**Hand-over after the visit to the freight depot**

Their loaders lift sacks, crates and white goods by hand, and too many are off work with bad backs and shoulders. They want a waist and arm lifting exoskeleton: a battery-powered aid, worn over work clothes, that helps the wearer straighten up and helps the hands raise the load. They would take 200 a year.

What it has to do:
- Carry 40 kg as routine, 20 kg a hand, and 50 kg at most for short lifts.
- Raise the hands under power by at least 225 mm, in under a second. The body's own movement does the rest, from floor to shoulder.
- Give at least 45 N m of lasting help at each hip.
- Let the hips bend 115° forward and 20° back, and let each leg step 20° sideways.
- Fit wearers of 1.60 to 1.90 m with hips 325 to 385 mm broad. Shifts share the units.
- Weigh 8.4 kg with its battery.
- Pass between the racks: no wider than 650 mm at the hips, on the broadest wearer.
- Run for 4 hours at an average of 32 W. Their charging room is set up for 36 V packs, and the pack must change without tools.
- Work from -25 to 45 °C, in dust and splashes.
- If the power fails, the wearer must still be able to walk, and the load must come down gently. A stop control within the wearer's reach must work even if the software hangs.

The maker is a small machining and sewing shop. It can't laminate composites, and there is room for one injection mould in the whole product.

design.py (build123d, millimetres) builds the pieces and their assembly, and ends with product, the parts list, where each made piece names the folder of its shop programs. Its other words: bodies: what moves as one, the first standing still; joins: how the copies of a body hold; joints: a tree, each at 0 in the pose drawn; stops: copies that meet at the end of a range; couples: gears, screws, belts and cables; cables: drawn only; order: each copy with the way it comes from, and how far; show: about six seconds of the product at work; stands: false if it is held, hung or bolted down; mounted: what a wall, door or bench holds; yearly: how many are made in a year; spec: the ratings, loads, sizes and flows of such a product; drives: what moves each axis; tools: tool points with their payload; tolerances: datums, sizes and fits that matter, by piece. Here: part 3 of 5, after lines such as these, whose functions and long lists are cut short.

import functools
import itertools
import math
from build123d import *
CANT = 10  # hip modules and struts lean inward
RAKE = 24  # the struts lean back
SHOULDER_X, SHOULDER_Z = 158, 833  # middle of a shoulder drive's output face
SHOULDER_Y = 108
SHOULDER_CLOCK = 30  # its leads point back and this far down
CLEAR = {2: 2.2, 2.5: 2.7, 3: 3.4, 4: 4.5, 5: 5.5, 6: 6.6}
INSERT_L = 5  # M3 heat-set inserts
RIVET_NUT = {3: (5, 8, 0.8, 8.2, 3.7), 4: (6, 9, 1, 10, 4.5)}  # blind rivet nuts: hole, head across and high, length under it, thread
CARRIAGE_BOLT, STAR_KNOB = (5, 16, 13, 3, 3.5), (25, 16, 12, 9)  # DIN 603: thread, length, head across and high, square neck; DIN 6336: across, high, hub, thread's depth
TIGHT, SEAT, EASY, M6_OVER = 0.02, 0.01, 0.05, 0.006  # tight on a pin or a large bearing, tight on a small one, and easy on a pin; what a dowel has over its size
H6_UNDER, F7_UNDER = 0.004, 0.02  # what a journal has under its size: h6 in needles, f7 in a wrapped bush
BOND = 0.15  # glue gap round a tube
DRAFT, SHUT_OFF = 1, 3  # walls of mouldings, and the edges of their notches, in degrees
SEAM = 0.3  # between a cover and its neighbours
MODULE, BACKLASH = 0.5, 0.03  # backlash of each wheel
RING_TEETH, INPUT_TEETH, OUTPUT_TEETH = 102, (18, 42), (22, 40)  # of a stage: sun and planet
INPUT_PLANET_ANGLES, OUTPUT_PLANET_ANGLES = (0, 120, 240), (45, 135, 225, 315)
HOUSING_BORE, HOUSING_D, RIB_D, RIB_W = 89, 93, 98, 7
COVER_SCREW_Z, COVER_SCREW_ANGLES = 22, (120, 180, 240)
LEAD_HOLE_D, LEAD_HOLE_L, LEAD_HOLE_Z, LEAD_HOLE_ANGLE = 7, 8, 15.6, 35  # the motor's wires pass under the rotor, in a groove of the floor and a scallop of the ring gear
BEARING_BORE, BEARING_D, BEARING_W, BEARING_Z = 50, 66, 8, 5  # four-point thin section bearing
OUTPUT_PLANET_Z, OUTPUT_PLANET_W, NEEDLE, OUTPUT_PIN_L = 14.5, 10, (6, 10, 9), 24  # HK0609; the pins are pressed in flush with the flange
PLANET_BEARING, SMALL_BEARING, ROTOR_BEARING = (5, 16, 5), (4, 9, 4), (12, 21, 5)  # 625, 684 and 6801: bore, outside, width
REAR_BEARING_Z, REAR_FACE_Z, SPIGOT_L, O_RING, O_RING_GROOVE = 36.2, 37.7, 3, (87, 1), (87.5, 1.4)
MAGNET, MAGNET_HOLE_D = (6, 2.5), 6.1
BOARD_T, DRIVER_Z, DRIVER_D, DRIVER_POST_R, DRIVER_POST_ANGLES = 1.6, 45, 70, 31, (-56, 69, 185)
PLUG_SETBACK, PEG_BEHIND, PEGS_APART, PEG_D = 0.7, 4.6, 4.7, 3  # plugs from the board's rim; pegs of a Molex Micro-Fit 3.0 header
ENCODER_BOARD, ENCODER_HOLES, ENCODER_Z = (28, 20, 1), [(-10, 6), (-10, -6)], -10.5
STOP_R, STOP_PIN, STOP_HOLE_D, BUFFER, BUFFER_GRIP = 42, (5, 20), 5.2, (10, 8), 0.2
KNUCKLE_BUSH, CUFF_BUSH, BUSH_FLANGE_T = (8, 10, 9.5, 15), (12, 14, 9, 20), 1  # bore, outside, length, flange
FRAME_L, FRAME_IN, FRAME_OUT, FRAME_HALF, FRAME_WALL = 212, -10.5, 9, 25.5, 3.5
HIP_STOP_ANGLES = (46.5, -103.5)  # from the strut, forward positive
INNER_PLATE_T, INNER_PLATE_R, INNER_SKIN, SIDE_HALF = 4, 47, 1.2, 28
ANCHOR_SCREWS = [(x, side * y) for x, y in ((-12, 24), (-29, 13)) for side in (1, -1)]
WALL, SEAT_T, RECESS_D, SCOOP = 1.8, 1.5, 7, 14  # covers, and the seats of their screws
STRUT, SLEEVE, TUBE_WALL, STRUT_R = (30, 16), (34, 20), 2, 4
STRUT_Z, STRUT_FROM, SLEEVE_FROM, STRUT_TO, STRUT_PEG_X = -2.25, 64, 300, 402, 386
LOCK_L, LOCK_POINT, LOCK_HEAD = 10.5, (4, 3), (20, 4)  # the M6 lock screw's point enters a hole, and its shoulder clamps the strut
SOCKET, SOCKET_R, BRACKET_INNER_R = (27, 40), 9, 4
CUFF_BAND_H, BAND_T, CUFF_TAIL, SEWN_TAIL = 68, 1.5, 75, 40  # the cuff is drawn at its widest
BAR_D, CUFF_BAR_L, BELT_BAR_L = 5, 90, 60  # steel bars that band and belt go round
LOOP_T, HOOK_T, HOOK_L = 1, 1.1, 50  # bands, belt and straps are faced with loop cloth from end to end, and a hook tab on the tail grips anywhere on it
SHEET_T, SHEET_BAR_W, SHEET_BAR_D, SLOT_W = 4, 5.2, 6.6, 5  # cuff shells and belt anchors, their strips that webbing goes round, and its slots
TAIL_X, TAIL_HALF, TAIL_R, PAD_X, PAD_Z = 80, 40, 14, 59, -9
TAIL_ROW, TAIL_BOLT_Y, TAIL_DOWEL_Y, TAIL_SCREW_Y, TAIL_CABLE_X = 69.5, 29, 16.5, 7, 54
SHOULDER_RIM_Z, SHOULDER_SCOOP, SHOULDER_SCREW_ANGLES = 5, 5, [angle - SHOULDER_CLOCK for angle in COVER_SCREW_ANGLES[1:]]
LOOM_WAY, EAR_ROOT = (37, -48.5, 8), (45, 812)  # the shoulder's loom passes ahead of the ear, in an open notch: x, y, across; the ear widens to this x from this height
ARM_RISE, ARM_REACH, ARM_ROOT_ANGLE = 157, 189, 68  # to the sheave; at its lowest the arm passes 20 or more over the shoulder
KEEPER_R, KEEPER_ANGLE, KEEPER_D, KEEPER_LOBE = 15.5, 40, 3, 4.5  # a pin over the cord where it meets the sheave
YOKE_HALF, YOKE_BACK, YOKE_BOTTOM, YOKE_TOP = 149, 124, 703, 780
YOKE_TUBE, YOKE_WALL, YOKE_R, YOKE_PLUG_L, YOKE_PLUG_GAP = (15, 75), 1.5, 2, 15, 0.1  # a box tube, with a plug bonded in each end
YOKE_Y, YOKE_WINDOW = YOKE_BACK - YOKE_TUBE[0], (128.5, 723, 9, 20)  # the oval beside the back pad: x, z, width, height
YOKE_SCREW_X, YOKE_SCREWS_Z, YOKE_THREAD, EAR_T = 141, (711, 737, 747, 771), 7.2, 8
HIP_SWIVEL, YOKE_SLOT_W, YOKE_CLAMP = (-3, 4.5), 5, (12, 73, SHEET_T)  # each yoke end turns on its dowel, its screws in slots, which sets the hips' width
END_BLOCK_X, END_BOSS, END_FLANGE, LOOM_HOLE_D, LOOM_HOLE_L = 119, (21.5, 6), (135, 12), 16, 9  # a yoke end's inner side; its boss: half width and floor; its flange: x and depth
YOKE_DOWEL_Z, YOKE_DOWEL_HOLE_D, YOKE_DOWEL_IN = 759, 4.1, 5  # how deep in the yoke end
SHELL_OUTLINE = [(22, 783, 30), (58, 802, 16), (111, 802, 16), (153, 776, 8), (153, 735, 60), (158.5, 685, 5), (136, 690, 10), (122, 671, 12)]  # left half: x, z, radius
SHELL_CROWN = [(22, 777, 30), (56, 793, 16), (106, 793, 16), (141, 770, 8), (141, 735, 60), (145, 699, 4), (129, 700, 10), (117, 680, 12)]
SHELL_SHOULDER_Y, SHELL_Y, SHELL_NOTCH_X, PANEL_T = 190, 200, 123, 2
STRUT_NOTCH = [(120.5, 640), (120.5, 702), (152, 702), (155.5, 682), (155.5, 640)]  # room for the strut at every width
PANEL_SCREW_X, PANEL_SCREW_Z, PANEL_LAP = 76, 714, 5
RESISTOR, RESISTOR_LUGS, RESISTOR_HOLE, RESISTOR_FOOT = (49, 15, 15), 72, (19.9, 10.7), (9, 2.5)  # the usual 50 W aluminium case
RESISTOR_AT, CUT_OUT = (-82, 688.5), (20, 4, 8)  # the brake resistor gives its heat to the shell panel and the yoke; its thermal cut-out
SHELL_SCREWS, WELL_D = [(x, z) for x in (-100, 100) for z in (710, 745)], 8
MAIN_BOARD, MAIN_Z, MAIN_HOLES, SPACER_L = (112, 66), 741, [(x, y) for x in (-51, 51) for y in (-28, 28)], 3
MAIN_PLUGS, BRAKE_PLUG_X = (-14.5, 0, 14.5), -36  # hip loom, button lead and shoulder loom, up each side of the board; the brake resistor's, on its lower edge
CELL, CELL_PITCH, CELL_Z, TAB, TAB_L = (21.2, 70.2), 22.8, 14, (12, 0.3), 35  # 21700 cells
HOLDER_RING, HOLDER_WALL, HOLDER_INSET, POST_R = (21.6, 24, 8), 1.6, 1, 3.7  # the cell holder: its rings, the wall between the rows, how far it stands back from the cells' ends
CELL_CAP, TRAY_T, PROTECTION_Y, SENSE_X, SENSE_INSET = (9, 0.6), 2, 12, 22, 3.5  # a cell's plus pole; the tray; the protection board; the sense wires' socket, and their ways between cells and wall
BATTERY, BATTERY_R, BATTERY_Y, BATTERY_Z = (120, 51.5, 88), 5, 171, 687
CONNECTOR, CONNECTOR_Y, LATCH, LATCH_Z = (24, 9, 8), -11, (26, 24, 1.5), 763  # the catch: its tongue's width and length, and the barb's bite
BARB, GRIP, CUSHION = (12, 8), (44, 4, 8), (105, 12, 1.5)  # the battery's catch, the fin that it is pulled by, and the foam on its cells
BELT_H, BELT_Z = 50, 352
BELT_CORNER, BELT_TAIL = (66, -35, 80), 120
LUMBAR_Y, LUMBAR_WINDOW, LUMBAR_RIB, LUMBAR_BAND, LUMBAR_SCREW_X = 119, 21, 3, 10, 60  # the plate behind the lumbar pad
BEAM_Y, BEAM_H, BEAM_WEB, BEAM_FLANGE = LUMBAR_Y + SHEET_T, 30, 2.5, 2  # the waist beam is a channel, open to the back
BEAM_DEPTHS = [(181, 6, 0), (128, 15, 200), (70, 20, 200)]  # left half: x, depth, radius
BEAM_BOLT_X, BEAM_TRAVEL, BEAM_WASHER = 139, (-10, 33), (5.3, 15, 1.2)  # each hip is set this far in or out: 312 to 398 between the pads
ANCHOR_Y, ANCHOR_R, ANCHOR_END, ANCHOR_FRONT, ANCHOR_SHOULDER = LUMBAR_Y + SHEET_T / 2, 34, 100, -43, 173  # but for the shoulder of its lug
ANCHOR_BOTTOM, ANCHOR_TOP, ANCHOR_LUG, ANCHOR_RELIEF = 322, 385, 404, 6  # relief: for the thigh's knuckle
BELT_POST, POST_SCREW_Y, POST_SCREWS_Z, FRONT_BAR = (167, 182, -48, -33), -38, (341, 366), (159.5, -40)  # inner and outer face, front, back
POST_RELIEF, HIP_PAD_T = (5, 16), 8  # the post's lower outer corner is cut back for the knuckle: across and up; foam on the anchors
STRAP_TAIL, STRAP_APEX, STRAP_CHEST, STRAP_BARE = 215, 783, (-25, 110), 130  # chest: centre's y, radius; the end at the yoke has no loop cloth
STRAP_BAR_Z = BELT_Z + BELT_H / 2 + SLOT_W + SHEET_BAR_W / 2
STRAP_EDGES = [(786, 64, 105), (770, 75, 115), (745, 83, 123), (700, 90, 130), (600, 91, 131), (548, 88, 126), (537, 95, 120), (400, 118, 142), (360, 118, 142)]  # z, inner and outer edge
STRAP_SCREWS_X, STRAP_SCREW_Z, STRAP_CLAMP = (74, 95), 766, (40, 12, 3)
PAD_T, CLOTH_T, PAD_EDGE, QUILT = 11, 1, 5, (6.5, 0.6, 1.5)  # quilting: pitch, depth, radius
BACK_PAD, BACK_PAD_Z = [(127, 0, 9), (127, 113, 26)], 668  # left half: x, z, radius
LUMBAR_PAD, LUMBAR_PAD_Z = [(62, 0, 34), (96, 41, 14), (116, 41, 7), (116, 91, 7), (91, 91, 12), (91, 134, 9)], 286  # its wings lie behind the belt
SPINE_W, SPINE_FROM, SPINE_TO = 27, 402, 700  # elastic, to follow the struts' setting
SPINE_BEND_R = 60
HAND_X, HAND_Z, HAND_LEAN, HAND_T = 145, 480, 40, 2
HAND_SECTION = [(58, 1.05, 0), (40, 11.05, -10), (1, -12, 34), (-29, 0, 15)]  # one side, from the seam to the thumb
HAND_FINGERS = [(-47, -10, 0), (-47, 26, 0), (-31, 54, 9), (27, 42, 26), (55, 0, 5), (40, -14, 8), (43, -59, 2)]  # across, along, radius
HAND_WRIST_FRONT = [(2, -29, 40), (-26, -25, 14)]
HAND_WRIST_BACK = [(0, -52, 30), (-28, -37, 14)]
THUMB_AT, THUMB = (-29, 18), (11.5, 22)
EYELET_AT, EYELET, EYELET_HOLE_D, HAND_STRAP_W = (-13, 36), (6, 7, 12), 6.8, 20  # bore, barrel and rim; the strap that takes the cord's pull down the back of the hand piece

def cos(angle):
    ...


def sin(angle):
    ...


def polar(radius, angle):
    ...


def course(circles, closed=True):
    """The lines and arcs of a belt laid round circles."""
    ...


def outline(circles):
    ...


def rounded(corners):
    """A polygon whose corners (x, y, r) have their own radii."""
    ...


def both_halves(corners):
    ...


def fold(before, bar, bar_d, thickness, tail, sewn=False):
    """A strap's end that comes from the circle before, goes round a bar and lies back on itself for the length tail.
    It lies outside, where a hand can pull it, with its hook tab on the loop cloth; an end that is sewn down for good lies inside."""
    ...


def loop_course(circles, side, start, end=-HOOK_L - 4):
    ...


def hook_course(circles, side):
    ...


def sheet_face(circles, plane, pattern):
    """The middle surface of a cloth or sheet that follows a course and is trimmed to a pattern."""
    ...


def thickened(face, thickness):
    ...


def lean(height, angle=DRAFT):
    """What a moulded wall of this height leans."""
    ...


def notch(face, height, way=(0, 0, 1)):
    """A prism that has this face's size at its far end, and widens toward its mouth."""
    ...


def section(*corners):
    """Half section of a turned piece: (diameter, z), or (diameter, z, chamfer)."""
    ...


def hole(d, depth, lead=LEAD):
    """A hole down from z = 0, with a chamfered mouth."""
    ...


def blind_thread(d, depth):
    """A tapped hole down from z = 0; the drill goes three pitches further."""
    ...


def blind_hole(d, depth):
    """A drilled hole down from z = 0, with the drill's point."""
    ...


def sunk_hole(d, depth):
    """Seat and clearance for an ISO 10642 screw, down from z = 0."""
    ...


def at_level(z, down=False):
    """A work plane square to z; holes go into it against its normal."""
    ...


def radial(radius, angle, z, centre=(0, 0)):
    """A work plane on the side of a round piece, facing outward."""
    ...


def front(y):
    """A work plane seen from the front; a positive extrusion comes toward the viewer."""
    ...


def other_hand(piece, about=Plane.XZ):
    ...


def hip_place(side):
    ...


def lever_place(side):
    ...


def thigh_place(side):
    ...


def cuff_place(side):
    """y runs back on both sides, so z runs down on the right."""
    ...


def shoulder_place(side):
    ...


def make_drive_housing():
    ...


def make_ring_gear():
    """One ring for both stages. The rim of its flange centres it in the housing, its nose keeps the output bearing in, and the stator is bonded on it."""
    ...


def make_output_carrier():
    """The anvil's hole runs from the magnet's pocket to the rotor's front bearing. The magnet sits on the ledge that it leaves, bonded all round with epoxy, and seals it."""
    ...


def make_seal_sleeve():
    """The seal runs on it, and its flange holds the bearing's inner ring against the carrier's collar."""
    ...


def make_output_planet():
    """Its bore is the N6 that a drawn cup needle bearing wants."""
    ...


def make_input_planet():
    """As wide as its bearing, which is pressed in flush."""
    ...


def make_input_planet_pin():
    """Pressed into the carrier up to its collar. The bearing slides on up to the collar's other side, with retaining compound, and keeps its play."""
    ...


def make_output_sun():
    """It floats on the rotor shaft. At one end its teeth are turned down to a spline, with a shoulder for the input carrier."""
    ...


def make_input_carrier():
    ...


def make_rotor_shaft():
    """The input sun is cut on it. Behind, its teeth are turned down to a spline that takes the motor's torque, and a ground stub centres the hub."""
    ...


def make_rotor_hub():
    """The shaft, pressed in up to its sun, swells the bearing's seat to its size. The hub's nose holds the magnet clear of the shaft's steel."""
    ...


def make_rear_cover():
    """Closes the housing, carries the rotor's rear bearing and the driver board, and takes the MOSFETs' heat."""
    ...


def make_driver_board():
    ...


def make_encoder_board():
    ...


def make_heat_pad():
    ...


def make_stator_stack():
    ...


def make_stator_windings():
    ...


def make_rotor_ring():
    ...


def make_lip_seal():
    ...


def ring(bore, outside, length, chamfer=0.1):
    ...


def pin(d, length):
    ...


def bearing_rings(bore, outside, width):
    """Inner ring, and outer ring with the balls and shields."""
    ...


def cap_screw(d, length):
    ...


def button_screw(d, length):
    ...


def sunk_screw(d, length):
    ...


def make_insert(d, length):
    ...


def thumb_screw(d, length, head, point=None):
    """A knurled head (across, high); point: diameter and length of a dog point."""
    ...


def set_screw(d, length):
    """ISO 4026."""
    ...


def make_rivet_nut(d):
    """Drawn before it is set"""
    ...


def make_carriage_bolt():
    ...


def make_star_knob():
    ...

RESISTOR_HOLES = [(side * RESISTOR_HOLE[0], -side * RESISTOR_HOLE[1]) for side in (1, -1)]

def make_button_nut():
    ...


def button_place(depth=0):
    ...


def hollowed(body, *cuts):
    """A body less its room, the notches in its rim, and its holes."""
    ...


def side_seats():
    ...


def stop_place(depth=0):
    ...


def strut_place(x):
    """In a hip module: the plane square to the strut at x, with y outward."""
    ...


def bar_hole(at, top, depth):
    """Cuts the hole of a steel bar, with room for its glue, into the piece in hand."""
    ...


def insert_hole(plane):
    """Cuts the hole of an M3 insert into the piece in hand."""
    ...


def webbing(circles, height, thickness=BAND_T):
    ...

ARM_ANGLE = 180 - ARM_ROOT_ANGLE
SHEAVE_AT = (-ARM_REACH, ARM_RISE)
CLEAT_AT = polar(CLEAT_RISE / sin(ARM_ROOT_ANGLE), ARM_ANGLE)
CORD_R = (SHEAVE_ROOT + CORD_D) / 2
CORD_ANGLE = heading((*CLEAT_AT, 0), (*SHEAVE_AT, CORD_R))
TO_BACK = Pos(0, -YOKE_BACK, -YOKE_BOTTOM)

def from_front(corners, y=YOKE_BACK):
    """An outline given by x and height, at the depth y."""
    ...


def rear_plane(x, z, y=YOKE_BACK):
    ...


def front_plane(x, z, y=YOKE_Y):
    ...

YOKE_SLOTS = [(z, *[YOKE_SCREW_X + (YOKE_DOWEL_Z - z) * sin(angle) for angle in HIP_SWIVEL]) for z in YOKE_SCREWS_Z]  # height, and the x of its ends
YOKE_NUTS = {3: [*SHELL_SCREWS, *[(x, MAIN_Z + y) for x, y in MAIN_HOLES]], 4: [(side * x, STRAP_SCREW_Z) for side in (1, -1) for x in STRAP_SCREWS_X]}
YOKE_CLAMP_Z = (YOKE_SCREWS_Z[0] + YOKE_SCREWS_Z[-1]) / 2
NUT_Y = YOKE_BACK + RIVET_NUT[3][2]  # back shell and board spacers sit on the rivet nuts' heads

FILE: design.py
def yoke_slots(side):
    """Cuts the slots of a yoke end's screws through the piece in hand."""
    for z, a, b in YOKE_SLOTS:
        with BuildSketch(rear_plane(side * (a + b) / 2, z)) as slot:
            SlotCenterToCenter(abs(a - b), YOKE_SLOT_W)
        extrude(slot.sketch, -YOKE_TUBE[0], mode=Mode.SUBTRACT)


def make_yoke():
    """A closed section, for the twist of opposed hips."""
    (depth, height), (window_x, window_z, window_w, window_h) = YOKE_TUBE, YOKE_WINDOW
    with BuildPart() as yoke:
        with BuildSketch(Plane.YZ), Locations((-depth / 2, height / 2)):
            RectangleRounded(depth, height, YOKE_R)
            RectangleRounded(depth - 2 * YOKE_WALL, height - 2 * YOKE_WALL, YOKE_R - YOKE_WALL, mode=Mode.SUBTRACT)
        extrude(amount=YOKE_HALF, both=True)
        for side in (1, -1):
            yoke_slots(side)
            with BuildSketch(front_plane(side * window_x, window_z)):
                SlotOverall(window_h, window_w, rotation=90)
            extrude(amount=-YOKE_WALL, mode=Mode.SUBTRACT)
            with Locations(rear_plane(side * YOKE_SCREW_X, YOKE_DOWEL_Z)):
                Hole(YOKE_DOWEL_HOLE_D / 2, YOKE_WALL)
            with Locations(rear_plane(side * PANEL_SCREW_X, PANEL_SCREW_Z)):
                Hole(3 / 2, YOKE_WALL)  # M3
        for d, places in YOKE_NUTS.items():
            with Locations(*[rear_plane(*at) for at in places]):
                Hole(RIVET_NUT[d][0] / 2, YOKE_WALL)
    return yoke.part


def make_yoke_plug():
    """The left one; turned round, it is the right one. It takes the screws' squeeze off the tube's walls"""
    (depth, height), inset = YOKE_TUBE, YOKE_WALL + YOKE_PLUG_GAP
    with BuildPart() as plug:
        with Locations((YOKE_HALF, -depth / 2, height / 2)):
            Box(YOKE_PLUG_L, depth - 2 * inset, height - 2 * (inset + YOKE_R - YOKE_WALL), align=(Align.MAX, Align.CENTER, Align.CENTER))
        yoke_slots(1)
        with Locations(rear_plane(YOKE_SCREW_X, YOKE_DOWEL_Z)):
            Hole(YOKE_DOWEL_HOLE_D / 2, depth)
    return plug.part


def make_yoke_clamp():
    """Covers the slots, and takes the screws' heads."""
    with BuildPart() as clamp:
        with BuildSketch():
            RectangleRounded(*YOKE_CLAMP[:2], 3)
        extrude(amount=YOKE_CLAMP[2])
        with Locations(*[(0, z - YOKE_CLAMP_Z, YOKE_CLAMP[2]) for z in YOKE_SCREWS_Z]):
            add(sunk_hole(4, YOKE_CLAMP[2]), mode=Mode.SUBTRACT)
    return clamp.part


def loom_hole_place(side):
    """In the floor of the strut's socket."""
    return hip_place(side) * Location(strut_place(STRUT_TO))

@functools.cache
def make_yoke_end_left():
    """A plate whose ear takes the shoulder plate, a flange for the yoke, and a boss with the strut's socket."""
    ear_in, ear_front, ear_back, top = YOKE_HALF - EAR_T, SHOULDER_Y + PAD_X, SHOULDER_Y + TAIL_X, SHOULDER_Z + TAIL_HALF
    (boss_half, boss_floor), (flange_x, flange_depth), (root_x, root_top) = END_BOSS, END_FLANGE, EAR_ROOT
    side_view = [(YOKE_BACK, YOKE_BOTTOM, 0), (170, YOKE_BOTTOM, 3), (ear_back, 742, 20), (ear_back, top, TAIL_R), (ear_front, top, 4), (ear_front, root_top, 30),
                 (SHOULDER_Y + root_x, YOKE_TOP, 6.5), (YOKE_BACK, YOKE_TOP, 0)]
    hip, shoulder, floor = TO_BACK * hip_place(1), TO_BACK * shoulder_place(1), loom_hole_place(1).position

    def by_strut(along, across, radius=0):
        return floor.Y + along * sin(RAKE) + across * cos(RAKE), floor.Z + along * cos(RAKE) - across * sin(RAKE), radius

    flange_y, (roof_y, roof_z, _) = YOKE_BACK + flange_depth, by_strut(boss_floor, 0)
    boss = [by_strut(-60, -boss_half), by_strut(-60, 40), by_strut(boss_floor, 40), by_strut(boss_floor, -boss_half, 4)]
    flange = [(YOKE_BACK, YOKE_BOTTOM, 0), (roof_y, YOKE_BOTTOM, 0), (roof_y, roof_z, 0), (flange_y, roof_z + lean(roof_y - flange_y, RAKE), 6.5), (flange_y, YOKE_TOP, 0), (YOKE_BACK, YOKE_TOP, 0)]
    with BuildPart() as end:
        extrude(TO_BACK * (Plane.YZ.offset(ear_in) * rounded(boss)), -40)
        extrude(from_front([(END_BLOCK_X, YOKE_BOTTOM, 0), (ear_in, YOKE_BOTTOM, 0), (ear_in, YOKE_TOP, 0), (END_BLOCK_X - lean(YOKE_TOP - YOKE_BOTTOM, CANT), YOKE_TOP, 0)]), -100, mode=Mode.INTERSECT)
        extrude(TO_BACK * (Plane.YZ.offset(flange_x) * rounded(flange)), ear_in - flange_x)
        extrude(TO_BACK * (Plane.YZ * rounded(side_view)), 200, mode=Mode.INTERSECT)
        extrude(TO_BACK * (Plane.YZ.offset(ear_in) * rounded(side_view)), EAR_T)
        extrude(TO_BACK * (Plane.YZ * rounded([(140, 759, 5), (163, 749, 5), (163, 772, 5), (140, 772, 5)])), 200, mode=Mode.SUBTRACT)  # window
        with BuildSketch(Plane(hip * Location(strut_place(STRUT_TO)))):
            RectangleRounded(SLEEVE[0] + 2 * BOND, SLEEVE[1] + 2 * BOND, STRUT_R + TUBE_WALL + BOND)
        extrude(amount=-60, mode=Mode.SUBTRACT)
        with Locations(TO_BACK * loom_hole_place(1)):  # wide enough for the looms' plugs
            Hole(LOOM_HOLE_D / 2, LOOM_HOLE_L)
        with Locations(hip * Pos(STRUT_PEG_X, 0, 25)):
            Hole((5 - TIGHT) / 2, 24)
        with Locations(shoulder * Pos(TAIL_ROW, 0, PAD_Z)):
            with Locations((0, TAIL_BOLT_Y), (0, -TAIL_BOLT_Y)):
                Hole(6 / 2, EAR_T)  # M6
            with Locations((0, TAIL_SCREW_Y), (0, -TAIL_SCREW_Y)):
                Hole(3 / 2, EAR_T)  # M3
            with Locations((0, TAIL_DOWEL_Y), (0, -TAIL_DOWEL_Y)):
                add(hole(5 - TIGHT, EAR_T), mode=Mode.SUBTRACT)
        with Locations(*[front_plane(YOKE_SCREW_X, z, YOKE_BACK) for z in YOKE_SCREWS_Z]):
            add(blind_thread(4, YOKE_THREAD), mode=Mode.SUBTRACT)
        with Locations(front_plane(YOKE_SCREW_X, YOKE_DOWEL_Z, YOKE_BACK)):
            add(blind_hole(YOKE_DOWEL_HOLE_D, YOKE_DOWEL_IN), mode=Mode.SUBTRACT)
    return end.part


def make_yoke_end_right():
    return other_hand(make_yoke_end_left(), Plane.YZ)


def shell_body(wall):
    """The back shell's body, or with a wall the room in it."""
    def level(corners, y, inset):
        face = from_front(both_halves(corners), y)
        return Face(face.outer_wire().offset_2d(-inset)) if inset else face

    depth = SHELL_SHOULDER_Y - YOKE_BACK
    shoulder = level(SHELL_OUTLINE, SHELL_SHOULDER_Y - wall / 2, wall)
    with BuildPart() as body:
        loft([shoulder, level(SHELL_CROWN, SHELL_Y - wall, wall)])
        loft([level(SHELL_OUTLINE, YOKE_BACK - wall, wall - lean(depth + wall)), shoulder], ruled=True)
    return body.part


def battery_body(grow, z0, z1):
    """The battery's shape, which widens upward as its bay does; z runs from its underside."""
    with BuildPart() as body:
        for z in (z0, z1):
            with BuildSketch(at_level(z)):
                RectangleRounded(BATTERY[0] + 2 * (grow + lean(z)), BATTERY[1] + 2 * (grow + lean(z)), BATTERY_R + grow + lean(z))
        loft(ruled=True)
    return body.part


def shell_notches():
    """Open toward the front: for the shoulder modules and the struts."""
    shoulder = [(SHELL_NOTCH_X, 771), (SHELL_NOTCH_X, 860), (220, 860), (220, 771)]
    return [notch(from_front([(side * x, z, 0) for x, z in corners], YOKE_BACK - 1), depth + 1, (0, 1, 0)) for corners, depth in ((shoulder, 69), (STRUT_NOTCH, 42)) for side in (1, -1)]


def shell_wells(wall):
    """The screws' wells, or with a wall their outsides."""
    return [Solid.make_cone(WELL_D / 2 + wall, WELL_D / 2 + wall + lean(90), 90, rear_plane(x, z, NUT_Y + WALL - wall)) for x, z in SHELL_SCREWS]


def shell_openings():
    """Cut from behind: the screws' holes, the slots beside the catch's tongue and its window, the bay's drain, and grooves"""
    (tongue_w, tongue_l, _), inside = LATCH, BATTERY_Y + BATTERY[1] / 2 - 1
    slots = [(side * (tongue_w + 1.5) / 2, LATCH_Z - tongue_l + 40, 1.5, 80, inside) for side in (1, -1)]
    grooves = [(side * 80, 722 + 9 * k, 22, 3, SHELL_Y - 0.6) for side in (1, -1) for k in range(5)]
    window = (0, LATCH_Z - BARB[1] / 2, BARB[0] + 1.5, BARB[1] + 1, inside)
    drain = (0, BATTERY_Z + 1.5, 20, 3, inside)
    return [*[Solid.make_cylinder(CLEAR[3] / 2, 2 * WALL, rear_plane(*at)) for at in SHELL_SCREWS],
            *[Solid.make_box(w, h, 8, rear_plane(x - w / 2, z + h / 2, y)) for x, z, w, h, y in (*slots, *grooves, window, drain)]]


def shell_cores():
    """The battery's bay, with the dock connector's hole."""
    with BuildPart() as core:
        add(battery_body(SEAM, 0, 170))
        with Locations((0, CONNECTOR_Y)):
            Box(CONNECTOR[0] + 0.1, CONNECTOR[1] + 0.1, 2 * (WALL + 0.8))
    return [(TO_BACK * Pos(0, BATTERY_Y, BATTERY_Z) * core.part, Vector(0, 0, 1))]


def back_shell_forms():
    half, front_y = BATTERY[0] / 2 + SEAM + WALL, BATTERY_Y - BATTERY[1] / 2 - SEAM - WALL
    with BuildPart() as bay:
        loft([TO_BACK * at_level(z).location * rounded(both_halves([(half + lean(z - BATTERY_Z), front_y - lean(z - BATTERY_Z), BATTERY_R + WALL), (half + lean(z - BATTERY_Z + 70), 215, 0)]))
              for z in (BATTERY_Z - 4, 815)], ruled=True)
        split(bisect_by=Plane(TO_BACK * Pos(0, front_y, BATTERY_Z - WALL) * Rot(-DRAFT, 0, 0)))
    return shell_body(0), shell_body(WALL).cut(bay.part, *shell_wells(WALL)), shell_notches(), shell_cores(), [*shell_wells(0), *shell_openings()]


def make_back_shell():
    """Covers the main board and the yoke ends. The battery drops into its bay between the humps, behind a catch."""
    body, room, notches, cores, pins = back_shell_forms()
    return hollowed(body, room, *notches, *pins, *[core for core, _ in cores])


def make_shell_panel():
    """Screwed and bonded to the yoke, it closes the back shell under it, and spreads the brake resistor's heat"""
    (foot_x, foot_z, _), lap, top = SHELL_OUTLINE[-1], YOKE_BOTTOM + PANEL_LAP, PANEL_SCREW_Z + 6
    ear = [(PANEL_SCREW_X + side * 16, z, r) for side, z, r in ((-1, lap, 2), (-1, top, 3), (1, top, 3), (1, YOKE_BOTTOM - SEAM, 1))]
    with BuildPart() as panel:
        extrude(from_front(both_halves([*ear, (foot_x - 14, YOKE_BOTTOM - SEAM, 10), (foot_x - 4, YOKE_BOTTOM - 3, 2), (foot_x - 4, foot_z + 1.5, 9)])), -PANEL_T)
        with Locations(*[rear_plane(side * PANEL_SCREW_X, PANEL_SCREW_Z) for side in (1, -1)]):
            Hole(CLEAR[3] / 2, PANEL_T)
        with Locations(rear_plane(*RESISTOR_AT)), Locations(*RESISTOR_HOLES):
            Hole(3 / 2, PANEL_T)  # M3
    return panel.part


def make_hump_panel():
    """Bonded to the yoke, it closes the back shell's humps over it; the shoulder straps pass under its arches."""
    (_, strap_in, strap_out), nut_x, foot, end = STRAP_EDGES[0], MAIN_HOLES[-1][0] - 6, STRAP_SCREW_Z + 1, SHELL_NOTCH_X - 2
    arch = [(nut_x, foot, 1), (nut_x, foot + 8, 2), (strap_in - 1.5, foot + 8, 1), (strap_in - 1.5, STRAP_APEX + 3, 1.5), (strap_out + 1.5, STRAP_APEX + 3, 1.5), (strap_out + 1.5, foot, 1)]
    with BuildPart() as panel:
        extrude(Face(from_front(both_halves(SHELL_OUTLINE)).outer_wire().offset_2d(-WALL / 2 - SEAM)), PANEL_T, (0, 1, 0))
        extrude(from_front(both_halves([*arch, (END_FLANGE[0] - 3, foot, 2), (END_FLANGE[0] - 3, YOKE_TOP + 1, 1), (end, YOKE_TOP + 1, 1), (end, 820, 0)])), -PANEL_T, mode=Mode.INTERSECT)
    return panel.part


def make_strap_clamp():
    with BuildPart() as clamp:
        with BuildSketch():
            RectangleRounded(*STRAP_CLAMP[:2], 3)
            with GridLocations(STRAP_SCREWS_X[1] - STRAP_SCREWS_X[0], 0, 2, 1):
                Circle(CLEAR[4] / 2, mode=Mode.SUBTRACT)
        extrude(amount=STRAP_CLAMP[2])
    return clamp.part


def make_main_board():
    with BuildPart() as board:
        with BuildSketch():
            RectangleRounded(*MAIN_BOARD, 3)
            with Locations(*MAIN_HOLES):
                Circle(3.2 / 2, mode=Mode.SUBTRACT)
            with Locations(*[(side * (MAIN_BOARD[0] / 2 - PEG_BEHIND), y) for side in (1, -1) for y in MAIN_PLUGS[::2]]), GridLocations(0, PEGS_APART, 1, 2):
                Circle(PEG_D / 2, mode=Mode.SUBTRACT)
            with Locations((BRAKE_PLUG_X, MAIN_BOARD[1] / 2 - PEG_BEHIND)):
                Circle(PEG_D / 2, mode=Mode.SUBTRACT)
        extrude(amount=BOARD_T)
    return board.part


# ================================================================ battery
CELLS = [(CELL_PITCH * (k - 2), CELL_PITCH * (row - 0.5)) for row in (0, 1) for k in (range(5) if row == 0 else range(4, -1, -1))]  # in series, in this order
BATTERY_POSTS = [(side * 1.5 * CELL_PITCH, 0) for side in (-1, 1)]
LID_T, ROOF_Z = 2.5, CELL_Z + CELL[1] + TAB[1] + CUSHION[2] * 2 / 3
TRAY_Z = CELL_Z - TAB[1] - TRAY_T
JUNCTIONS = [((a[0] + b[0]) / 2, (a[1] + b[1]) / 2) for a, b in zip(CELLS, CELLS[1:])]  # the middles of the tabs
SENSE_WAYS = [(x, math.copysign(BATTERY[1] / 2 - WALL - SENSE_INSET, y)) if y else (BATTERY[0] / 2 - WALL - SENSE_INSET - 0.5, 0) for x, y in JUNCTIONS]


def make_battery_case():
    length, depth, height = BATTERY
    (barb_w, barb_l), catch_z = BARB, LATCH_Z - BATTERY_Z
    wall_y = depth / 2 + lean(catch_z)
    with BuildPart() as case:
        add(battery_body(0, LID_T, height))
        fillet(case.edges().group_by(Axis.Z)[-1], 2.5)
        add(battery_body(-WALL, LID_T, ROOF_Z), mode=Mode.SUBTRACT)
        with BuildSketch(at_level(LID_T)), Locations(*BATTERY_POSTS):
            Circle(POST_R)
        extrude(amount=ROOF_Z - LID_T)
        with Locations(at_level(LID_T, down=True)), Locations(*BATTERY_POSTS):
            CounterBoreHole(CLEAR[3] / 2, (3 + 1) / 2, INSERT_L + 0.2, 8)  # for M3 inserts
        land = [(wall_y - 1, catch_z + barb_l, 0), (wall_y + SEAM + lean(barb_l), catch_z + barb_l, 0), (wall_y + SEAM, catch_z, 0)]  # the tongue lies on it
        extrude(Plane.YZ * rounded([*land, (wall_y + SEAM + LATCH[2], catch_z, 0), (wall_y + SEAM + LATCH[2], catch_z - 1, 0), (wall_y - 1, catch_z - barb_l, 0)]), barb_w / 2, both=True)
        extrude(Plane.YZ * rounded(both_halves([(GRIP[1] / 2, height, 0), (GRIP[1] / 2 + 1.5, height + GRIP[2], 1.5)])), GRIP[0] / 2, both=True)
    return case.part


def make_battery_lid():
    length, depth, _ = BATTERY
    with BuildPart() as lid:
        with BuildSketch():
            RectangleRounded(length, depth, BATTERY_R)
        extrude(amount=LID_T)
        with BuildSketch(at_level(LID_T)):  # a rim that locates it and holds the tray up
            RectangleRounded(length - 2 * WALL - 0.5, depth - 2 * WALL - 0.5, BATTERY_R - WALL)
            RectangleRounded(length - 4 * WALL - 1.5, depth - 4 * WALL - 0.5, BATTERY_R - 2 * WALL, mode=Mode.SUBTRACT)
        extrude(amount=TRAY_Z - LID_T)
        with BuildSketch(at_level(LID_T)), Locations((0, CONNECTOR_Y)):
            Rectangle(CONNECTOR[0] + 3.4, CONNECTOR[1] + 3.4)
        extrude(amount=4)
        with Locations((0, CONNECTOR_Y, 0)):
            Box(CONNECTOR[0] + 0.2, CONNECTOR[1] + 0.2, 20, mode=Mode.SUBTRACT)
        with Locations(at_level(0, down=True)), Locations(*BATTERY_POSTS):
            add(sunk_hole(3, LID_T), mode=Mode.SUBTRACT)
    return lid.part


def make_cell_tray():
    """All ten cells stand on it, on their tabs, and it parts them from the protection board. The leads pass its holes and notches."""
    length, depth, _ = BATTERY
    with BuildPart() as tray:
        with BuildSketch():
            RectangleRounded(length - 2 * WALL - 0.5, depth - 2 * WALL - 0.5, BATTERY_R - WALL)
            with Locations(*BATTERY_POSTS):
                Circle(POST_R + SEAM, mode=Mode.SUBTRACT)
            with Locations(CELLS[0], CELLS[-1]):
                Circle(6 / 2, mode=Mode.SUBTRACT)
            for (x, y), (_, row) in zip(SENSE_WAYS, JUNCTIONS):
                add(outline([(x, y, 1.5), (x, 2 * y, 1.5) if row else (2 * x, y, 1.5)]), mode=Mode.SUBTRACT)
        extrude(amount=TRAY_T)
    return tray.part


def make_cell_holder():
    """Two grids of rings keep the cans apart. A wall parts the two rows, whose ends differ by the pack's whole voltage."""
    (bore, outside, high), length = HOLDER_RING, CELL[1] - 2 * HOLDER_INSET
    with BuildPart() as holder:
        with BuildSketch(Plane.XY, at_level(length - high)), Locations(*CELLS):
            Circle(outside / 2)
        extrude(amount=high)
        Box(4 * CELL_PITCH + 10, HOLDER_WALL, length, align=(Align.CENTER, Align.CENTER, Align.MIN))
        with Locations(*CELLS):
            Hole(bore / 2, length)
        with Locations(*BATTERY_POSTS):
            Hole(POST_R + SEAM, length)
    return holder.part


def make_cell():
    shoulder = CELL[1] - CELL_CAP[1]
    with BuildPart() as cell:
        revolve(section((0, 0), (CELL[0], 0, 0.4), (CELL[0], shoulder, 0.4), (CELL_CAP[0], shoulder), (CELL_CAP[0], CELL[1]), (0, CELL[1])), Axis.Z)
    return cell.part


def cell_tab(length):
    with BuildPart() as tab:
        Box(length, *TAB, align=(Align.CENTER, Align.CENTER, Align.MIN))
    return tab.part


def make_protection_board():
    with BuildPart() as board:
        Box(90, 12, 1.6, align=(Align.CENTER, Align.CENTER, Align.MIN))
        with Locations(*[(x, 0, 1.6) for x in (-33, -12, 0, 39)]):
            Box(9, 7, 2.3, align=(Align.CENTER, Align.CENTER, Align.MIN))
        with Locations((SENSE_X, 0, 1.6)):  # the socket of the sense wires and the thermistor
            Box(18, 4.5, 4, align=(Align.CENTER, Align.CENTER, Align.MIN))
    return board.part


def connector(blades):
    """One half of the battery's blade connector: the dock's has the blades, the battery's the slots."""
    with BuildPart() as half:
        Box(*CONNECTOR, align=(Align.CENTER, Align.CENTER, Align.MAX if blades else Align.MIN))
        with GridLocations(4.5, 0, 5, 1):
            Box(0.8 if blades else 0.9, 5 if blades else 5.2, 6 if blades else 6.5, align=(Align.CENTER, Align.CENTER, Align.MIN), mode=Mode.ADD if blades else Mode.SUBTRACT)
    return half.part


# ================================================================ harness
def anchor_plane():
    """On the left hip's inner plate: x runs outward, y back, and z up the plate."""
    return Plane((hip_place(1) * Pos(0, 0, FRAME_IN - INNER_PLATE_T)).position, (cos(CANT), 0, sin(CANT)), (-sin(CANT), 0, cos(CANT)))


def anchor_course():
    return [(-SHEET_T / 2, ANCHOR_FRONT, 0), (-SHEET_T / 2 - ANCHOR_R, ANCHOR_Y - ANCHOR_R, ANCHOR_R), (-130, ANCHOR_Y, 0)]


def post_screw_planes(depth):
    """Facing outward, this far inside the hip's inner plate."""
    plane = anchor_plane()
    return [Plane(plane.from_local_coords((-depth, POST_SCREW_Y, (z - plane.origin.Z) / cos(CANT))), z_dir=plane.x_dir) for z in POST_SCREWS_Z]


def anchor_screw_planes():
    """On the wearer's side of the left anchor."""
    return [Plane(hip_place(1) * Pos(*at, FRAME_IN - INNER_PLATE_T - SHEET_T) * Rot(180, 0, 0)) for at in ANCHOR_SCREWS]


@functools.cache
def anchor_face():
    low, high = BELT_Z - BELT_H / 2, BELT_Z + BELT_H / 2
    strap_in, strap_out, bar_top = STRAP_EDGES[-1][1] - 1, STRAP_EDGES[-1][2] + 1, STRAP_BAR_Z + SHEET_BAR_W / 2
    front_view = [(ANCHOR_END, low, 3), (172, low, 4), (180, low + ANCHOR_RELIEF, 2), (200, low + ANCHOR_RELIEF, 0), (200, ANCHOR_TOP, 0), (ANCHOR_SHOULDER, ANCHOR_TOP, 3),
                  (159, ANCHOR_LUG, 8), (strap_out, ANCHOR_LUG, 4), (strap_out, bar_top, 0), (strap_in, bar_top, 0), (strap_in, bar_top + 2, 1),
                  (strap_in - 4.5, bar_top + 2, 3), (strap_in - 4.5, high, 3), (ANCHOR_END, high, 3)]
    with BuildPart() as pattern:
        extrude(Plane.XZ * rounded(front_view), 200, both=True)
        with BuildSketch(Plane.XZ):
            with Locations(((strap_in + strap_out) / 2, bar_top - SHEET_BAR_W - SLOT_W / 2)):
                RectangleRounded(strap_out - strap_in, SLOT_W, 1)
            with Locations((BEAM_BOLT_X, BELT_Z)):  # for the carriage bolt's neck
                RectangleRounded(CLEAR[5], CLEAR[5], 0.6)
            for x, z, *size in ((152, 394.5, 12, 6.5), (164, 382, 6.5, 4.5)):  # spare slots for other harnesses
                with Locations((x, z)):
                    SlotOverall(*size)
        extrude(amount=-200, mode=Mode.SUBTRACT)
    return sheet_face(anchor_course(), anchor_plane(), pattern.part)


@functools.cache
def make_belt_anchor_left():
    """Goes round the hip from the front belt to the waist beam, and takes a shoulder strap. Its origin is on the floor, under the belt's middle."""
    with BuildPart() as anchor:
        add(thickened(anchor_face(), SHEET_T))
        with Locations(*post_screw_planes(0)):
            add(sunk_hole(3, SHEET_T), mode=Mode.SUBTRACT)
        with Locations(*anchor_screw_planes()):
            add(sunk_hole(4, SHEET_T), mode=Mode.SUBTRACT)
    return anchor.part


def make_belt_anchor_right():
    return other_hand(make_belt_anchor_left(), Plane.YZ)


def hip_pad_course():
    inset = SHEET_T + HIP_PAD_T / 2
    return [(-inset, ANCHOR_FRONT, 0), (-SHEET_T / 2 - ANCHOR_R, ANCHOR_Y - ANCHOR_R, ANCHOR_R + SHEET_T / 2 - inset), (-130, ANCHOR_Y + SHEET_T / 2 - inset, 0)]


@functools.cache
def hip_pad_face():
    """From the belt post round to the lumbar pad, with a hole for the carriage bolt's head."""
    low, high, inner = BELT_Z - BELT_H / 2 + 2, BELT_Z + BELT_H / 2 - 1, BEAM_BOLT_X - 11
    with BuildPart() as pattern:
        extrude(Plane.XZ * rounded([(inner, low, 0), (200, low, 0), (200, ANCHOR_TOP - 1, 0), (169, ANCHOR_TOP - 1, 0), (164, high, 0), (inner, high, 0)]), 200, both=True)
        with Locations((0, BELT_POST[3] + 1, 0)):
            Box(500, 100, 1000, align=(Align.CENTER, Align.MAX, Align.CENTER), mode=Mode.SUBTRACT)
        with Locations(front(LUMBAR_Y).shift_origin((BEAM_BOLT_X, LUMBAR_Y, BELT_Z))):
            Hole(CARRIAGE_BOLT[2] / 2 + 0.5, HIP_PAD_T)
    return sheet_face(hip_pad_course(), anchor_plane(), pattern.part)


@functools.cache
def make_hip_pad_left():
    """Lines the anchor, over its screws"""
    return thickened(hip_pad_face(), HIP_PAD_T)


def make_hip_pad_right():
    return other_hand(make_hip_pad_left(), Plane.YZ)


@functools.cache
def make_belt_post_left():
    """Caps the anchor's front end, and holds the steel bar of the front belt. It has the anchor's origin."""
    (post_in, post_out, post_front, post_back), (relief_x, relief_z), plane = BELT_POST, POST_RELIEF, anchor_plane()
    ear = (BELT_BAR_L - BELT_H) / 2 - 1
    with BuildPart() as post:
        extrude(at_level(ANCHOR_BOTTOM) * rounded([(post_in, post_front, 4), (post_out, post_front, 4), (post_out + 3, post_back, 0), (post_in, post_back, 2)]), ANCHOR_TOP - ANCHOR_BOTTOM)
        extrude(Plane.XZ * rounded([(post_in - 1, ANCHOR_BOTTOM, 0), (post_out + 1 - relief_x, ANCHOR_BOTTOM, 3), (post_out + 1, ANCHOR_BOTTOM + relief_z, 0), (post_out + 1, ANCHOR_TOP, 6),
                                    (post_in - 1, ANCHOR_TOP, 3)]), 60, mode=Mode.INTERSECT)
        for z in (ANCHOR_BOTTOM, ANCHOR_BOTTOM + BELT_BAR_L - ear):
            extrude(at_level(z) * outline([(*FRONT_BAR, BAR_D / 2 + 2.5), (post_in + 3, FRONT_BAR[1], 6)]), ear)
        bar_hole(FRONT_BAR, ANCHOR_BOTTOM + BELT_BAR_L, BELT_BAR_L)
        extrude(plane * rounded([(-SHEET_T, ANCHOR_FRONT - SEAM, 0), (-SEAM, ANCHOR_FRONT - SEAM, 0), (-SEAM, -60, 0), (20, -60, 0), (20, 0, 0), (-SHEET_T, 0, 0)]), 80, both=True, mode=Mode.SUBTRACT)
        for seat in post_screw_planes(SHEET_T):
            insert_hole(seat)
    return post.part


def make_belt_post_right():
    return other_hand(make_belt_post_left(), Plane.YZ)


def mirrored_course(half):
    """A course from the right end to the left one, given its left half."""
    return [*[(-x, y, r) for x, y, r in reversed(half)], *half]


def front_belt_course():
    return mirrored_course([BELT_CORNER, *fold(BELT_CORNER, FRONT_BAR, BAR_D + 2 * LOOP_T, BAND_T, BELT_TAIL)])


def belt_loop_course():
    """From one hook tab to the other, round both bars."""
    return loop_course(front_belt_course(), -1, HOOK_L + 4)


def make_front_belt():
    return webbing(front_belt_course(), BELT_H)


def make_belt_loop_cloth():
    return webbing(belt_loop_course(), BELT_H, LOOP_T)


BEAM_SLOT = [BEAM_BOLT_X + travel for travel in BEAM_TRAVEL]


def make_waist_beam():
    """Joins the belt anchors from behind, and takes the lumbar pad's thrust; its flanges are as deep as its bending asks. z runs back"""
    with BuildPart() as beam:
        extrude(Plane.XZ * rounded(both_halves([(BEAM_DEPTHS[0][0], 0, 0), *BEAM_DEPTHS])), BEAM_H / 2, both=True)
        with Locations((0, 0, BEAM_WEB)):
            Box(400, BEAM_H - 2 * BEAM_FLANGE, 30, align=(Align.CENTER, Align.CENTER, Align.MIN), mode=Mode.SUBTRACT)
        with BuildSketch():
            with GridLocations(sum(BEAM_SLOT), 0, 2, 1):
                SlotCenterToCenter(BEAM_SLOT[1] - BEAM_SLOT[0], CLEAR[5])
            with GridLocations(2 * LUMBAR_SCREW_X, 0, 2, 1):
                Circle(CLEAR[4] / 2)
        extrude(amount=BEAM_WEB, mode=Mode.SUBTRACT)
    return beam.part


def make_lumbar_plate():
    """A ribbed plate on the waist beam, which backs the lumbar pad and spreads the hips' thrust"""
    (foot_x, _, foot_r), (side_x, top, _), level = LUMBAR_PAD[0], LUMBAR_PAD[-1], BELT_Z - LUMBAR_PAD_Z
    low, high, notch_x, notch_z = level - LUMBAR_BAND / 2, level + LUMBAR_BAND / 2, SPINE_W / 2 + 2, SPINE_FROM - LUMBAR_PAD_Z - 2
    with BuildPart() as plate:
        with BuildSketch():
            add(rounded(both_halves([(foot_x - 3, 5, foot_r - 5), (side_x - 5, 38, 12), (side_x - 5, top - 5, 6), (notch_x, top - 5, 2), (notch_x, notch_z, 2)])))
            for x in ((LUMBAR_WINDOW + LUMBAR_RIB) * k for k in range(-3, 4)):
                bottom = 5 + LUMBAR_RIB + max(0, 1.2 * (abs(x) - foot_x + 19))
                for z0, z1 in ((bottom, low), (high, (notch_z if abs(x) < notch_x + LUMBAR_WINDOW else top - 5) - LUMBAR_RIB)):
                    with Locations((x, z0)):
                        RectangleRounded(LUMBAR_WINDOW, z1 - z0, 5, align=(Align.CENTER, Align.MIN), mode=Mode.SUBTRACT)
            with Locations((LUMBAR_SCREW_X, level), (-LUMBAR_SCREW_X, level)):
                Circle(4 / 2, mode=Mode.SUBTRACT)  # M4
        extrude(amount=SHEET_T)
    return plate.part


def spine_course():
    """Seen from the left: from behind the lumbar pad to behind the back pad."""
    lower, upper = LUMBAR_Y + BAND_T / 2, YOKE_Y + BAND_T / 2
    return [(lower, SPINE_FROM, 0), (lower - SPINE_BEND_R, LUMBAR_PAD_Z + LUMBAR_PAD[-1][1], SPINE_BEND_R), (upper + SPINE_BEND_R, BACK_PAD_Z, -SPINE_BEND_R), (upper, SPINE_TO, 0)]


def make_spine_strip():
    return webbing(spine_course(), SPINE_W)


CHEST = (STRAP_CHEST[0], STRAP_APEX - STRAP_CHEST[1], STRAP_CHEST[1])


def strap_course():
    """Seen from the left: from the clamp behind the yoke, over the shoulder, to the belt anchor."""
    bend, behind = 3 * BAND_T, YOKE_BACK + BAND_T / 2
    return [(behind, STRAP_SCREW_Z - 14, 0), (behind - bend, STRAP_APEX - bend, bend), CHEST, *fold(CHEST, (ANCHOR_Y, STRAP_BAR_Z), SHEET_BAR_D + 2 * LOOP_T, BAND_T, STRAP_TAIL)]


def strap_loop_course():
    """From the top of the shoulder, round the anchor's strip, to the hook tab."""
    return loop_course(strap_course(), -1, STRAP_BARE)


@functools.cache
def strap_pattern():
    inner, outer = ([(row[k], row[0]) for row in STRAP_EDGES] for k in (1, 2))
    top_in, top_out = inner[0][0], outer[0][0]
    with BuildPart() as pattern:
        with BuildSketch(Plane.XZ):
            with BuildLine():
                for edge in (inner, outer):
                    Line((edge[0][0], 800), (edge[0][0], STRAP_APEX - 0.5))
                    Spline((edge[0][0], STRAP_APEX - 0.5), *edge[1:6])
                    Polyline(*edge[5:])
                Line((top_in, 800), (top_out, 800))
                Line(inner[-1], outer[-1])
            make_face()
        extrude(amount=200, both=True)
        with Locations((0, 60, 700)):  # straight behind the shoulder
            Box(400, 200, 200, align=(Align.CENTER, Align.MIN, Align.MIN), mode=Mode.SUBTRACT)
        with Locations((top_in, 60, 700)):
            Box(top_out - top_in, 200, 100, align=Align.MIN)
        with Locations(*[Plane((x, YOKE_BACK, STRAP_SCREW_Z), z_dir=(0, 1, 0)) for x in STRAP_SCREWS_X]):
            Hole(RIVET_NUT[4][1] / 2 + 0.1, 10)
    return pattern.part


def strap_face(circles):
    return sheet_face(circles, Plane.YZ, strap_pattern())


def strap_tape(side):
    tape = thickened(strap_face(hook_course(strap_course(), -1)), HOOK_T)
    return tape if side > 0 else other_hand(tape, Plane.YZ)


@functools.cache
def make_shoulder_strap_left():
    return thickened(strap_face(strap_course()), BAND_T)


def make_shoulder_strap_right():
    return other_hand(make_shoulder_strap_left(), Plane.YZ)


@functools.cache
def make_strap_loop_cloth_left():
    return thickened(strap_face(strap_loop_course()), LOOP_T)


def make_strap_loop_cloth_right():
    return other_hand(make_strap_loop_cloth_left(), Plane.YZ)


def pad_outline(corners, inset):
    return rounded(both_halves(corners)) if not inset else Face(rounded(both_halves(corners)).outer_wire().offset_2d(-inset))


def pad_body(corners, inset):
    """A pad's shape, quilted across, or with an inset the room in its cover; z runs toward the wearer."""
    (pitch, depth, radius), height = QUILT, corners[-1][1]
    with BuildPart() as body:
        extrude(pad_outline(corners, inset), PAD_T - inset, (0, 0, 1))
        fillet(body.edges().group_by(Axis.Z)[-1], PAD_EDGE - inset)
        with BuildSketch(Plane.YZ), Locations((height / 2, PAD_T - depth + radius)), GridLocations(pitch, 0, int(height / pitch) - 2, 1):
            Circle(radius + inset)
        extrude(amount=150, both=True, mode=Mode.SUBTRACT)
    return body.part


def pad_cover(corners):
    with BuildPart() as cover:
        add(pad_body(corners, 0))
        add(pad_body(corners, CLOTH_T), mode=Mode.SUBTRACT)
    return cover.part


def pad_foam(corners):
    with BuildPart() as foam:
        extrude(pad_outline(corners, CLOTH_T + 1.2), PAD_T - CLOTH_T, (0, 0, 1))
    return foam.part


def make_back_pad_cover():
    return pad_cover(BACK_PAD)


def make_back_pad_foam():
    return pad_foam(BACK_PAD)


def make_lumbar_pad_cover():
    return pad_cover(LUMBAR_PAD)


def make_lumbar_pad_foam():
    return pad_foam(LUMBAR_PAD)


def hand_course():
    return [*HAND_SECTION, *[(x, -y, r) for x, y, r in reversed(HAND_SECTION[:-1])]]


def eyelet_plane():
    """Between the hand piece's back and its strap, facing back."""
    flat = course(hand_course(), False)[4]
    at, along = flat @ ((EYELET_AT[0] - (flat @ 0).X) / (flat @ 1 - flat @ 0).X), flat % 0
    return Plane((at.X, at.Y, EYELET_AT[1]), x_dir=along, z_dir=(along.Y, -along.X, 0)).offset(HAND_T / 2)


@functools.cache
def hand_face():
    """A sleeve for the hand, with a lapped seam along one side: x runs across it, z toward the fingers."""
    with BuildPart() as pattern:
        extrude(Plane.XZ * rounded([*HAND_FINGERS, *HAND_WRIST_FRONT]), 40, (0, -1, 0))
        extrude(Plane.XZ * rounded([*HAND_FINGERS, *HAND_WRIST_BACK]), 40, (0, 1, 0))
        with BuildSketch(Plane.XZ):
            with Locations(THUMB_AT):
                Ellipse(*THUMB)
        extrude(amount=40, mode=Mode.SUBTRACT)
        with BuildSketch(Plane.XZ), Locations((THUMB_AT[0] + 4, THUMB_AT[1] + 11)):  # a vent behind the thumb
            SlotOverall(17, 5, rotation=90 + HAND_LEAN)
        extrude(amount=-40, mode=Mode.SUBTRACT)
        with Locations(eyelet_plane()):
            Hole(EYELET_HOLE_D / 2, 2 * HAND_T)
    return sheet_face(hand_course(), Plane.XY, pattern.part)


def hand_strap_course():
    """On the back of the hand piece, from its seam to its thumb."""
    (x, y, r), edges = HAND_SECTION[2], course([(x, y, r + HAND_T) for x, y, r in HAND_SECTION[1:]], False)
    return [((edges[0] @ 0).X, (edges[0] @ 0).Y, 0), (x, y, r + HAND_T), ((edges[2] @ 1).X, (edges[2] @ 1).Y, 0)]

@functools.cache
def hand_strap_face():
    """It runs through the eyelet, in line with the cord."""
    with BuildPart() as pattern:
        with BuildSketch(Plane.XZ):
            with Locations(EYELET_AT):
                Rectangle(200, HAND_STRAP_W, rotation=90 + HAND_LEAN)
            add(Face(rounded([*HAND_FINGERS, *HAND_WRIST_BACK]).outer_wire().offset_2d(-1)), mode=Mode.INTERSECT)
        extrude(amount=-40)
        with Locations(eyelet_plane()):
            Hole(EYELET_HOLE_D / 2, 2 * HAND_T)
    return sheet_face(hand_strap_course(), Plane.XY, pattern.part)


@functools.cache
def make_hand_strap_left():
    return thickened(hand_strap_face(), HAND_T)


def make_hand_strap_right():
    return other_hand(make_hand_strap_left(), Plane.YZ)


@functools.cache
def make_hand_piece_left():
    return thickened(hand_face(), HAND_T)


def make_hand_piece_right():
    return other_hand(make_hand_piece_left(), Plane.YZ)


# ================================================================ where everything goes
SIDES = (1, -1)
FLIP = Rot(180, 0, 0)
HIPS, LEVERS, THIGHS, CUFFS, SHOULDERS = ([place(side) for side in SIDES] for place in (hip_place, lever_place, thigh_place, cuff_place, shoulder_place))
DRIVES = [*HIPS, *[at * Rot(0, 0, -side * SHOULDER_CLOCK) for at, side in zip(SHOULDERS, SIDES)]]
OUTPUT_ANGLES = [side * angle for angle in (180 + RAKE, ARM_ANGLE + SHOULDER_CLOCK) for side in SIDES]


def sun_angle(carrier_angle, teeth):
    """Where a sun stands when one of its planets stands at that angle."""
    return ((1 + RING_TEETH / teeth[0]) * carrier_angle + 180 / teeth[0]) % (360 / teeth[0])


def planet_places(angles, teeth, spread):
    return [at * Rot(0, 0, angle + on) * Pos(MODULE * sum(teeth) / 2, 0) * Rot(0, 0, -RING_TEETH / teeth[1] * (angle + on)) for at, angle in zip(DRIVES, angles) for on in spread]


def handed(places, points):
    """Points of a left module, in the left module and mirrored in the right one."""
    return [at * Pos(x, side * y, z) for at, side in zip(places, SIDES) for x, y, z in points]


def both_hands(planes):
    """Planes on the left side, and their like on the right."""
    return [Location(Plane((side * plane.origin.X, plane.origin.Y, plane.origin.Z), z_dir=(side * plane.z_dir.X, plane.z_dir.Y, plane.z_dir.Z))) for side in SIDES for plane in planes]


def on_back(x, y, z):
    """Facing back."""
    return Location(Plane((x, y, z), x_dir=(1, 0, 0), z_dir=(0, 1, 0)))


def on_front(x, y, z):
    """Facing forward."""
    return Location(Plane((x, y, z), x_dir=(1, 0, 0), z_dir=(0, -1, 0)))


INPUT_ANGLES = [sun_angle(angle + OUTPUT_PLANET_ANGLES[0], OUTPUT_TEETH) for angle in OUTPUT_ANGLES]
OUTPUTS, INPUTS, ROTORS = ([at * Rot(0, 0, angle) for at, angle in zip(DRIVES, angles)] for angles in (OUTPUT_ANGLES, INPUT_ANGLES, [sun_angle(angle, INPUT_TEETH) for angle in INPUT_ANGLES]))
OUTPUT_PLANETS, INPUT_PLANETS = planet_places(OUTPUT_ANGLES, OUTPUT_TEETH, OUTPUT_PLANET_ANGLES), planet_places(INPUT_ANGLES, INPUT_TEETH, INPUT_PLANET_ANGLES)
HIP_STOPS = handed(HIPS, [(*polar(STOP_R, angle), 0) for angle in HIP_STOP_ANGLES])
ENCODERS = [at * Pos(0, 0, ENCODER_Z - ENCODER_BOARD[2]) for at in (*HIPS, *SHOULDERS)]
SHEAVES = handed(SHOULDERS, [(*SHEAVE_AT, 0)])
CLEATS = [at * Rot(0, 0, side * CORD_ANGLE) for at, side in zip(handed(SHOULDERS, [(*CLEAT_AT, 0)]), SIDES)]
BUTTONS = [HIPS[0] * Location(button_place()), HIPS[1] * Location(stop_place())]
HOUSING_PLUGS = [at * Location(radial(RIB_D / 2 - 0.2, COVER_SCREW_ANGLES[k], COVER_SCREW_Z)) for at, k in zip(DRIVES, (1, 1, 0, 2))]
HIP_COVER_SEATS = [at * Location(radial(RIB_D / 2 + SEAT_T, angle, COVER_SCREW_Z)) for at in HIPS for angle in COVER_SCREW_ANGLES[::2]]
SHOULDER_COVER_SEATS = [at * Location(radial(RIB_D / 2 + SEAT_T, angle, COVER_SCREW_Z)) for at in SHOULDERS for angle in SHOULDER_SCREW_ANGLES]
SIDE_COVER_SEATS = [at * Location(seat.offset(SEAT_T)) for at in HIPS for seat in side_seats()]
GROMMETS = [at * Location(radial(HOUSING_BORE / 2, LEAD_HOLE_ANGLE, LEAD_HOLE_Z)) for at in DRIVES]
CORD_Y = SHOULDER_Y - ARM_REACH - CORD_R
HANDS = [Pos(side * HAND_X, CORD_Y - eyelet_plane().origin.Y, HAND_Z) * Rot(0, side * HAND_LEAN, 0) for side in SIDES]
EYELETS = [at * on for at, on in zip(HANDS, both_hands([eyelet_plane()]))]
PACK = Pos(0, BATTERY_Y, BATTERY_Z)
MAIN = on_back(0, NUT_Y + SPACER_L, MAIN_Z)
CELL_PLACES = [PACK * Pos(*at, CELL_Z + CELL[1] * (k % 2)) * Rot(180 * (k % 2), 0, 0) for k, at in enumerate(CELLS)]
TABS = [Pos(x, y, CELL_Z + (-TAB[1] if k % 2 else CELL[1])) * Rot(0, 0, 0 if y else 90) for k, (x, y) in enumerate(JUNCTIONS)]
BRAKE_RESISTOR = on_back(RESISTOR_AT[0], YOKE_BACK + PANEL_T, RESISTOR_AT[1])
THERMAL_CUT_OUT = BRAKE_RESISTOR * Pos(0, -(RESISTOR[1] + CUT_OUT[1]) / 2, RESISTOR[2] / 2)
BEAM_BOLTS = [on_back(side * BEAM_BOLT_X, BEAM_Y + BEAM_WEB, BELT_Z) for side in SIDES]

if __name__ == "__main__":
    housing, ring_gear, output_carrier, seal_sleeve, rear_cover = make_drive_housing(), make_ring_gear(), make_output_carrier(), make_seal_sleeve(), make_rear_cover()
    output_planet, input_planet, output_sun, input_carrier = make_output_planet(), make_input_planet(), make_output_sun(), make_input_carrier()
    rotor_shaft, rotor_hub, rotor_ring, stack, windings = make_rotor_shaft(), make_rotor_hub(), make_rotor_ring(), make_stator_stack(), make_stator_windings()
    driver_board, encoder_board, heat_pad, lip_seal, planet_pin = make_driver_board(), make_encoder_board(), make_heat_pad(), make_lip_seal(), make_input_planet_pin()
    output_inner, output_outer = bearing_rings(BEARING_BORE, BEARING_D, BEARING_W)
    planet_inner, planet_outer = bearing_rings(*PLANET_BEARING)
    small_inner, small_outer = bearing_rings(*SMALL_BEARING)
    rotor_inner, rotor_outer = bearing_rings(*ROTOR_BEARING)
    needle_bearing, shim, buffer, grommet = ring(NEEDLE[0] + 0.02, *NEEDLE[1:], 0.3), ring(NEEDLE[0] + 0.05, 12, 0.5, 0.05), ring(STOP_PIN[0] - BUFFER_GRIP, *BUFFER, 0.5), ring(LEAD_HOLE_D - 2, LEAD_HOLE_D + 0.4, 3, 0.2)
    o_ring, magnet, spacer, insert = Torus(sum(O_RING) / 2, O_RING[1] / 2), pin(*MAGNET), ring(3.2, 6, SPACER_L), make_insert(2, 4)
    pin_3x12, pin_4x12, pin_4x16, pin_5x12, pin_5x16, pin_5x20 = (pin(d + M6_OVER, length) for d, length in ((KEEPER_D, 12), (4, 12), (4, 16), (5, 12), (5, 16), STOP_PIN))
    planet_journal, knuckle_pin = pin(NEEDLE[0] - H6_UNDER, OUTPUT_PIN_L), pin(KNUCKLE_BUSH[0] - F7_UNDER, SOCKET[1])
    sunk_3x8, sunk_4x8, sunk_4x12, cap_3x5, cap_3x12, cap_6x16 = sunk_screw(3, 8), sunk_screw(4, 8), sunk_screw(4, 12), cap_screw(3, 5), cap_screw(3, 12), cap_screw(6, 16)
    pan_2x3, button_25x6, button_3x6, button_3x12, button_3x16, button_4x6, button_4x8, button_4x16 = (
        button_screw(*size) for size in ((2, 3), (2.5, 6), (3, 6), (3, 12), (3, 16), (4, 6), (4, 8), (4, 16)))
    lock_screw, star_knob, carriage_bolt, washer = thumb_screw(6, LOCK_L, LOCK_HEAD, LOCK_POINT), make_star_knob(), make_carriage_bolt(), ring(*BEAM_WASHER)
    button_nut, housing_plug, nut_3, nut_4, yoke_plug, yoke_clamp = make_button_nut(), set_screw(3, 4), make_rivet_nut(3), make_rivet_nut(4), make_yoke_plug(), make_yoke_clamp()
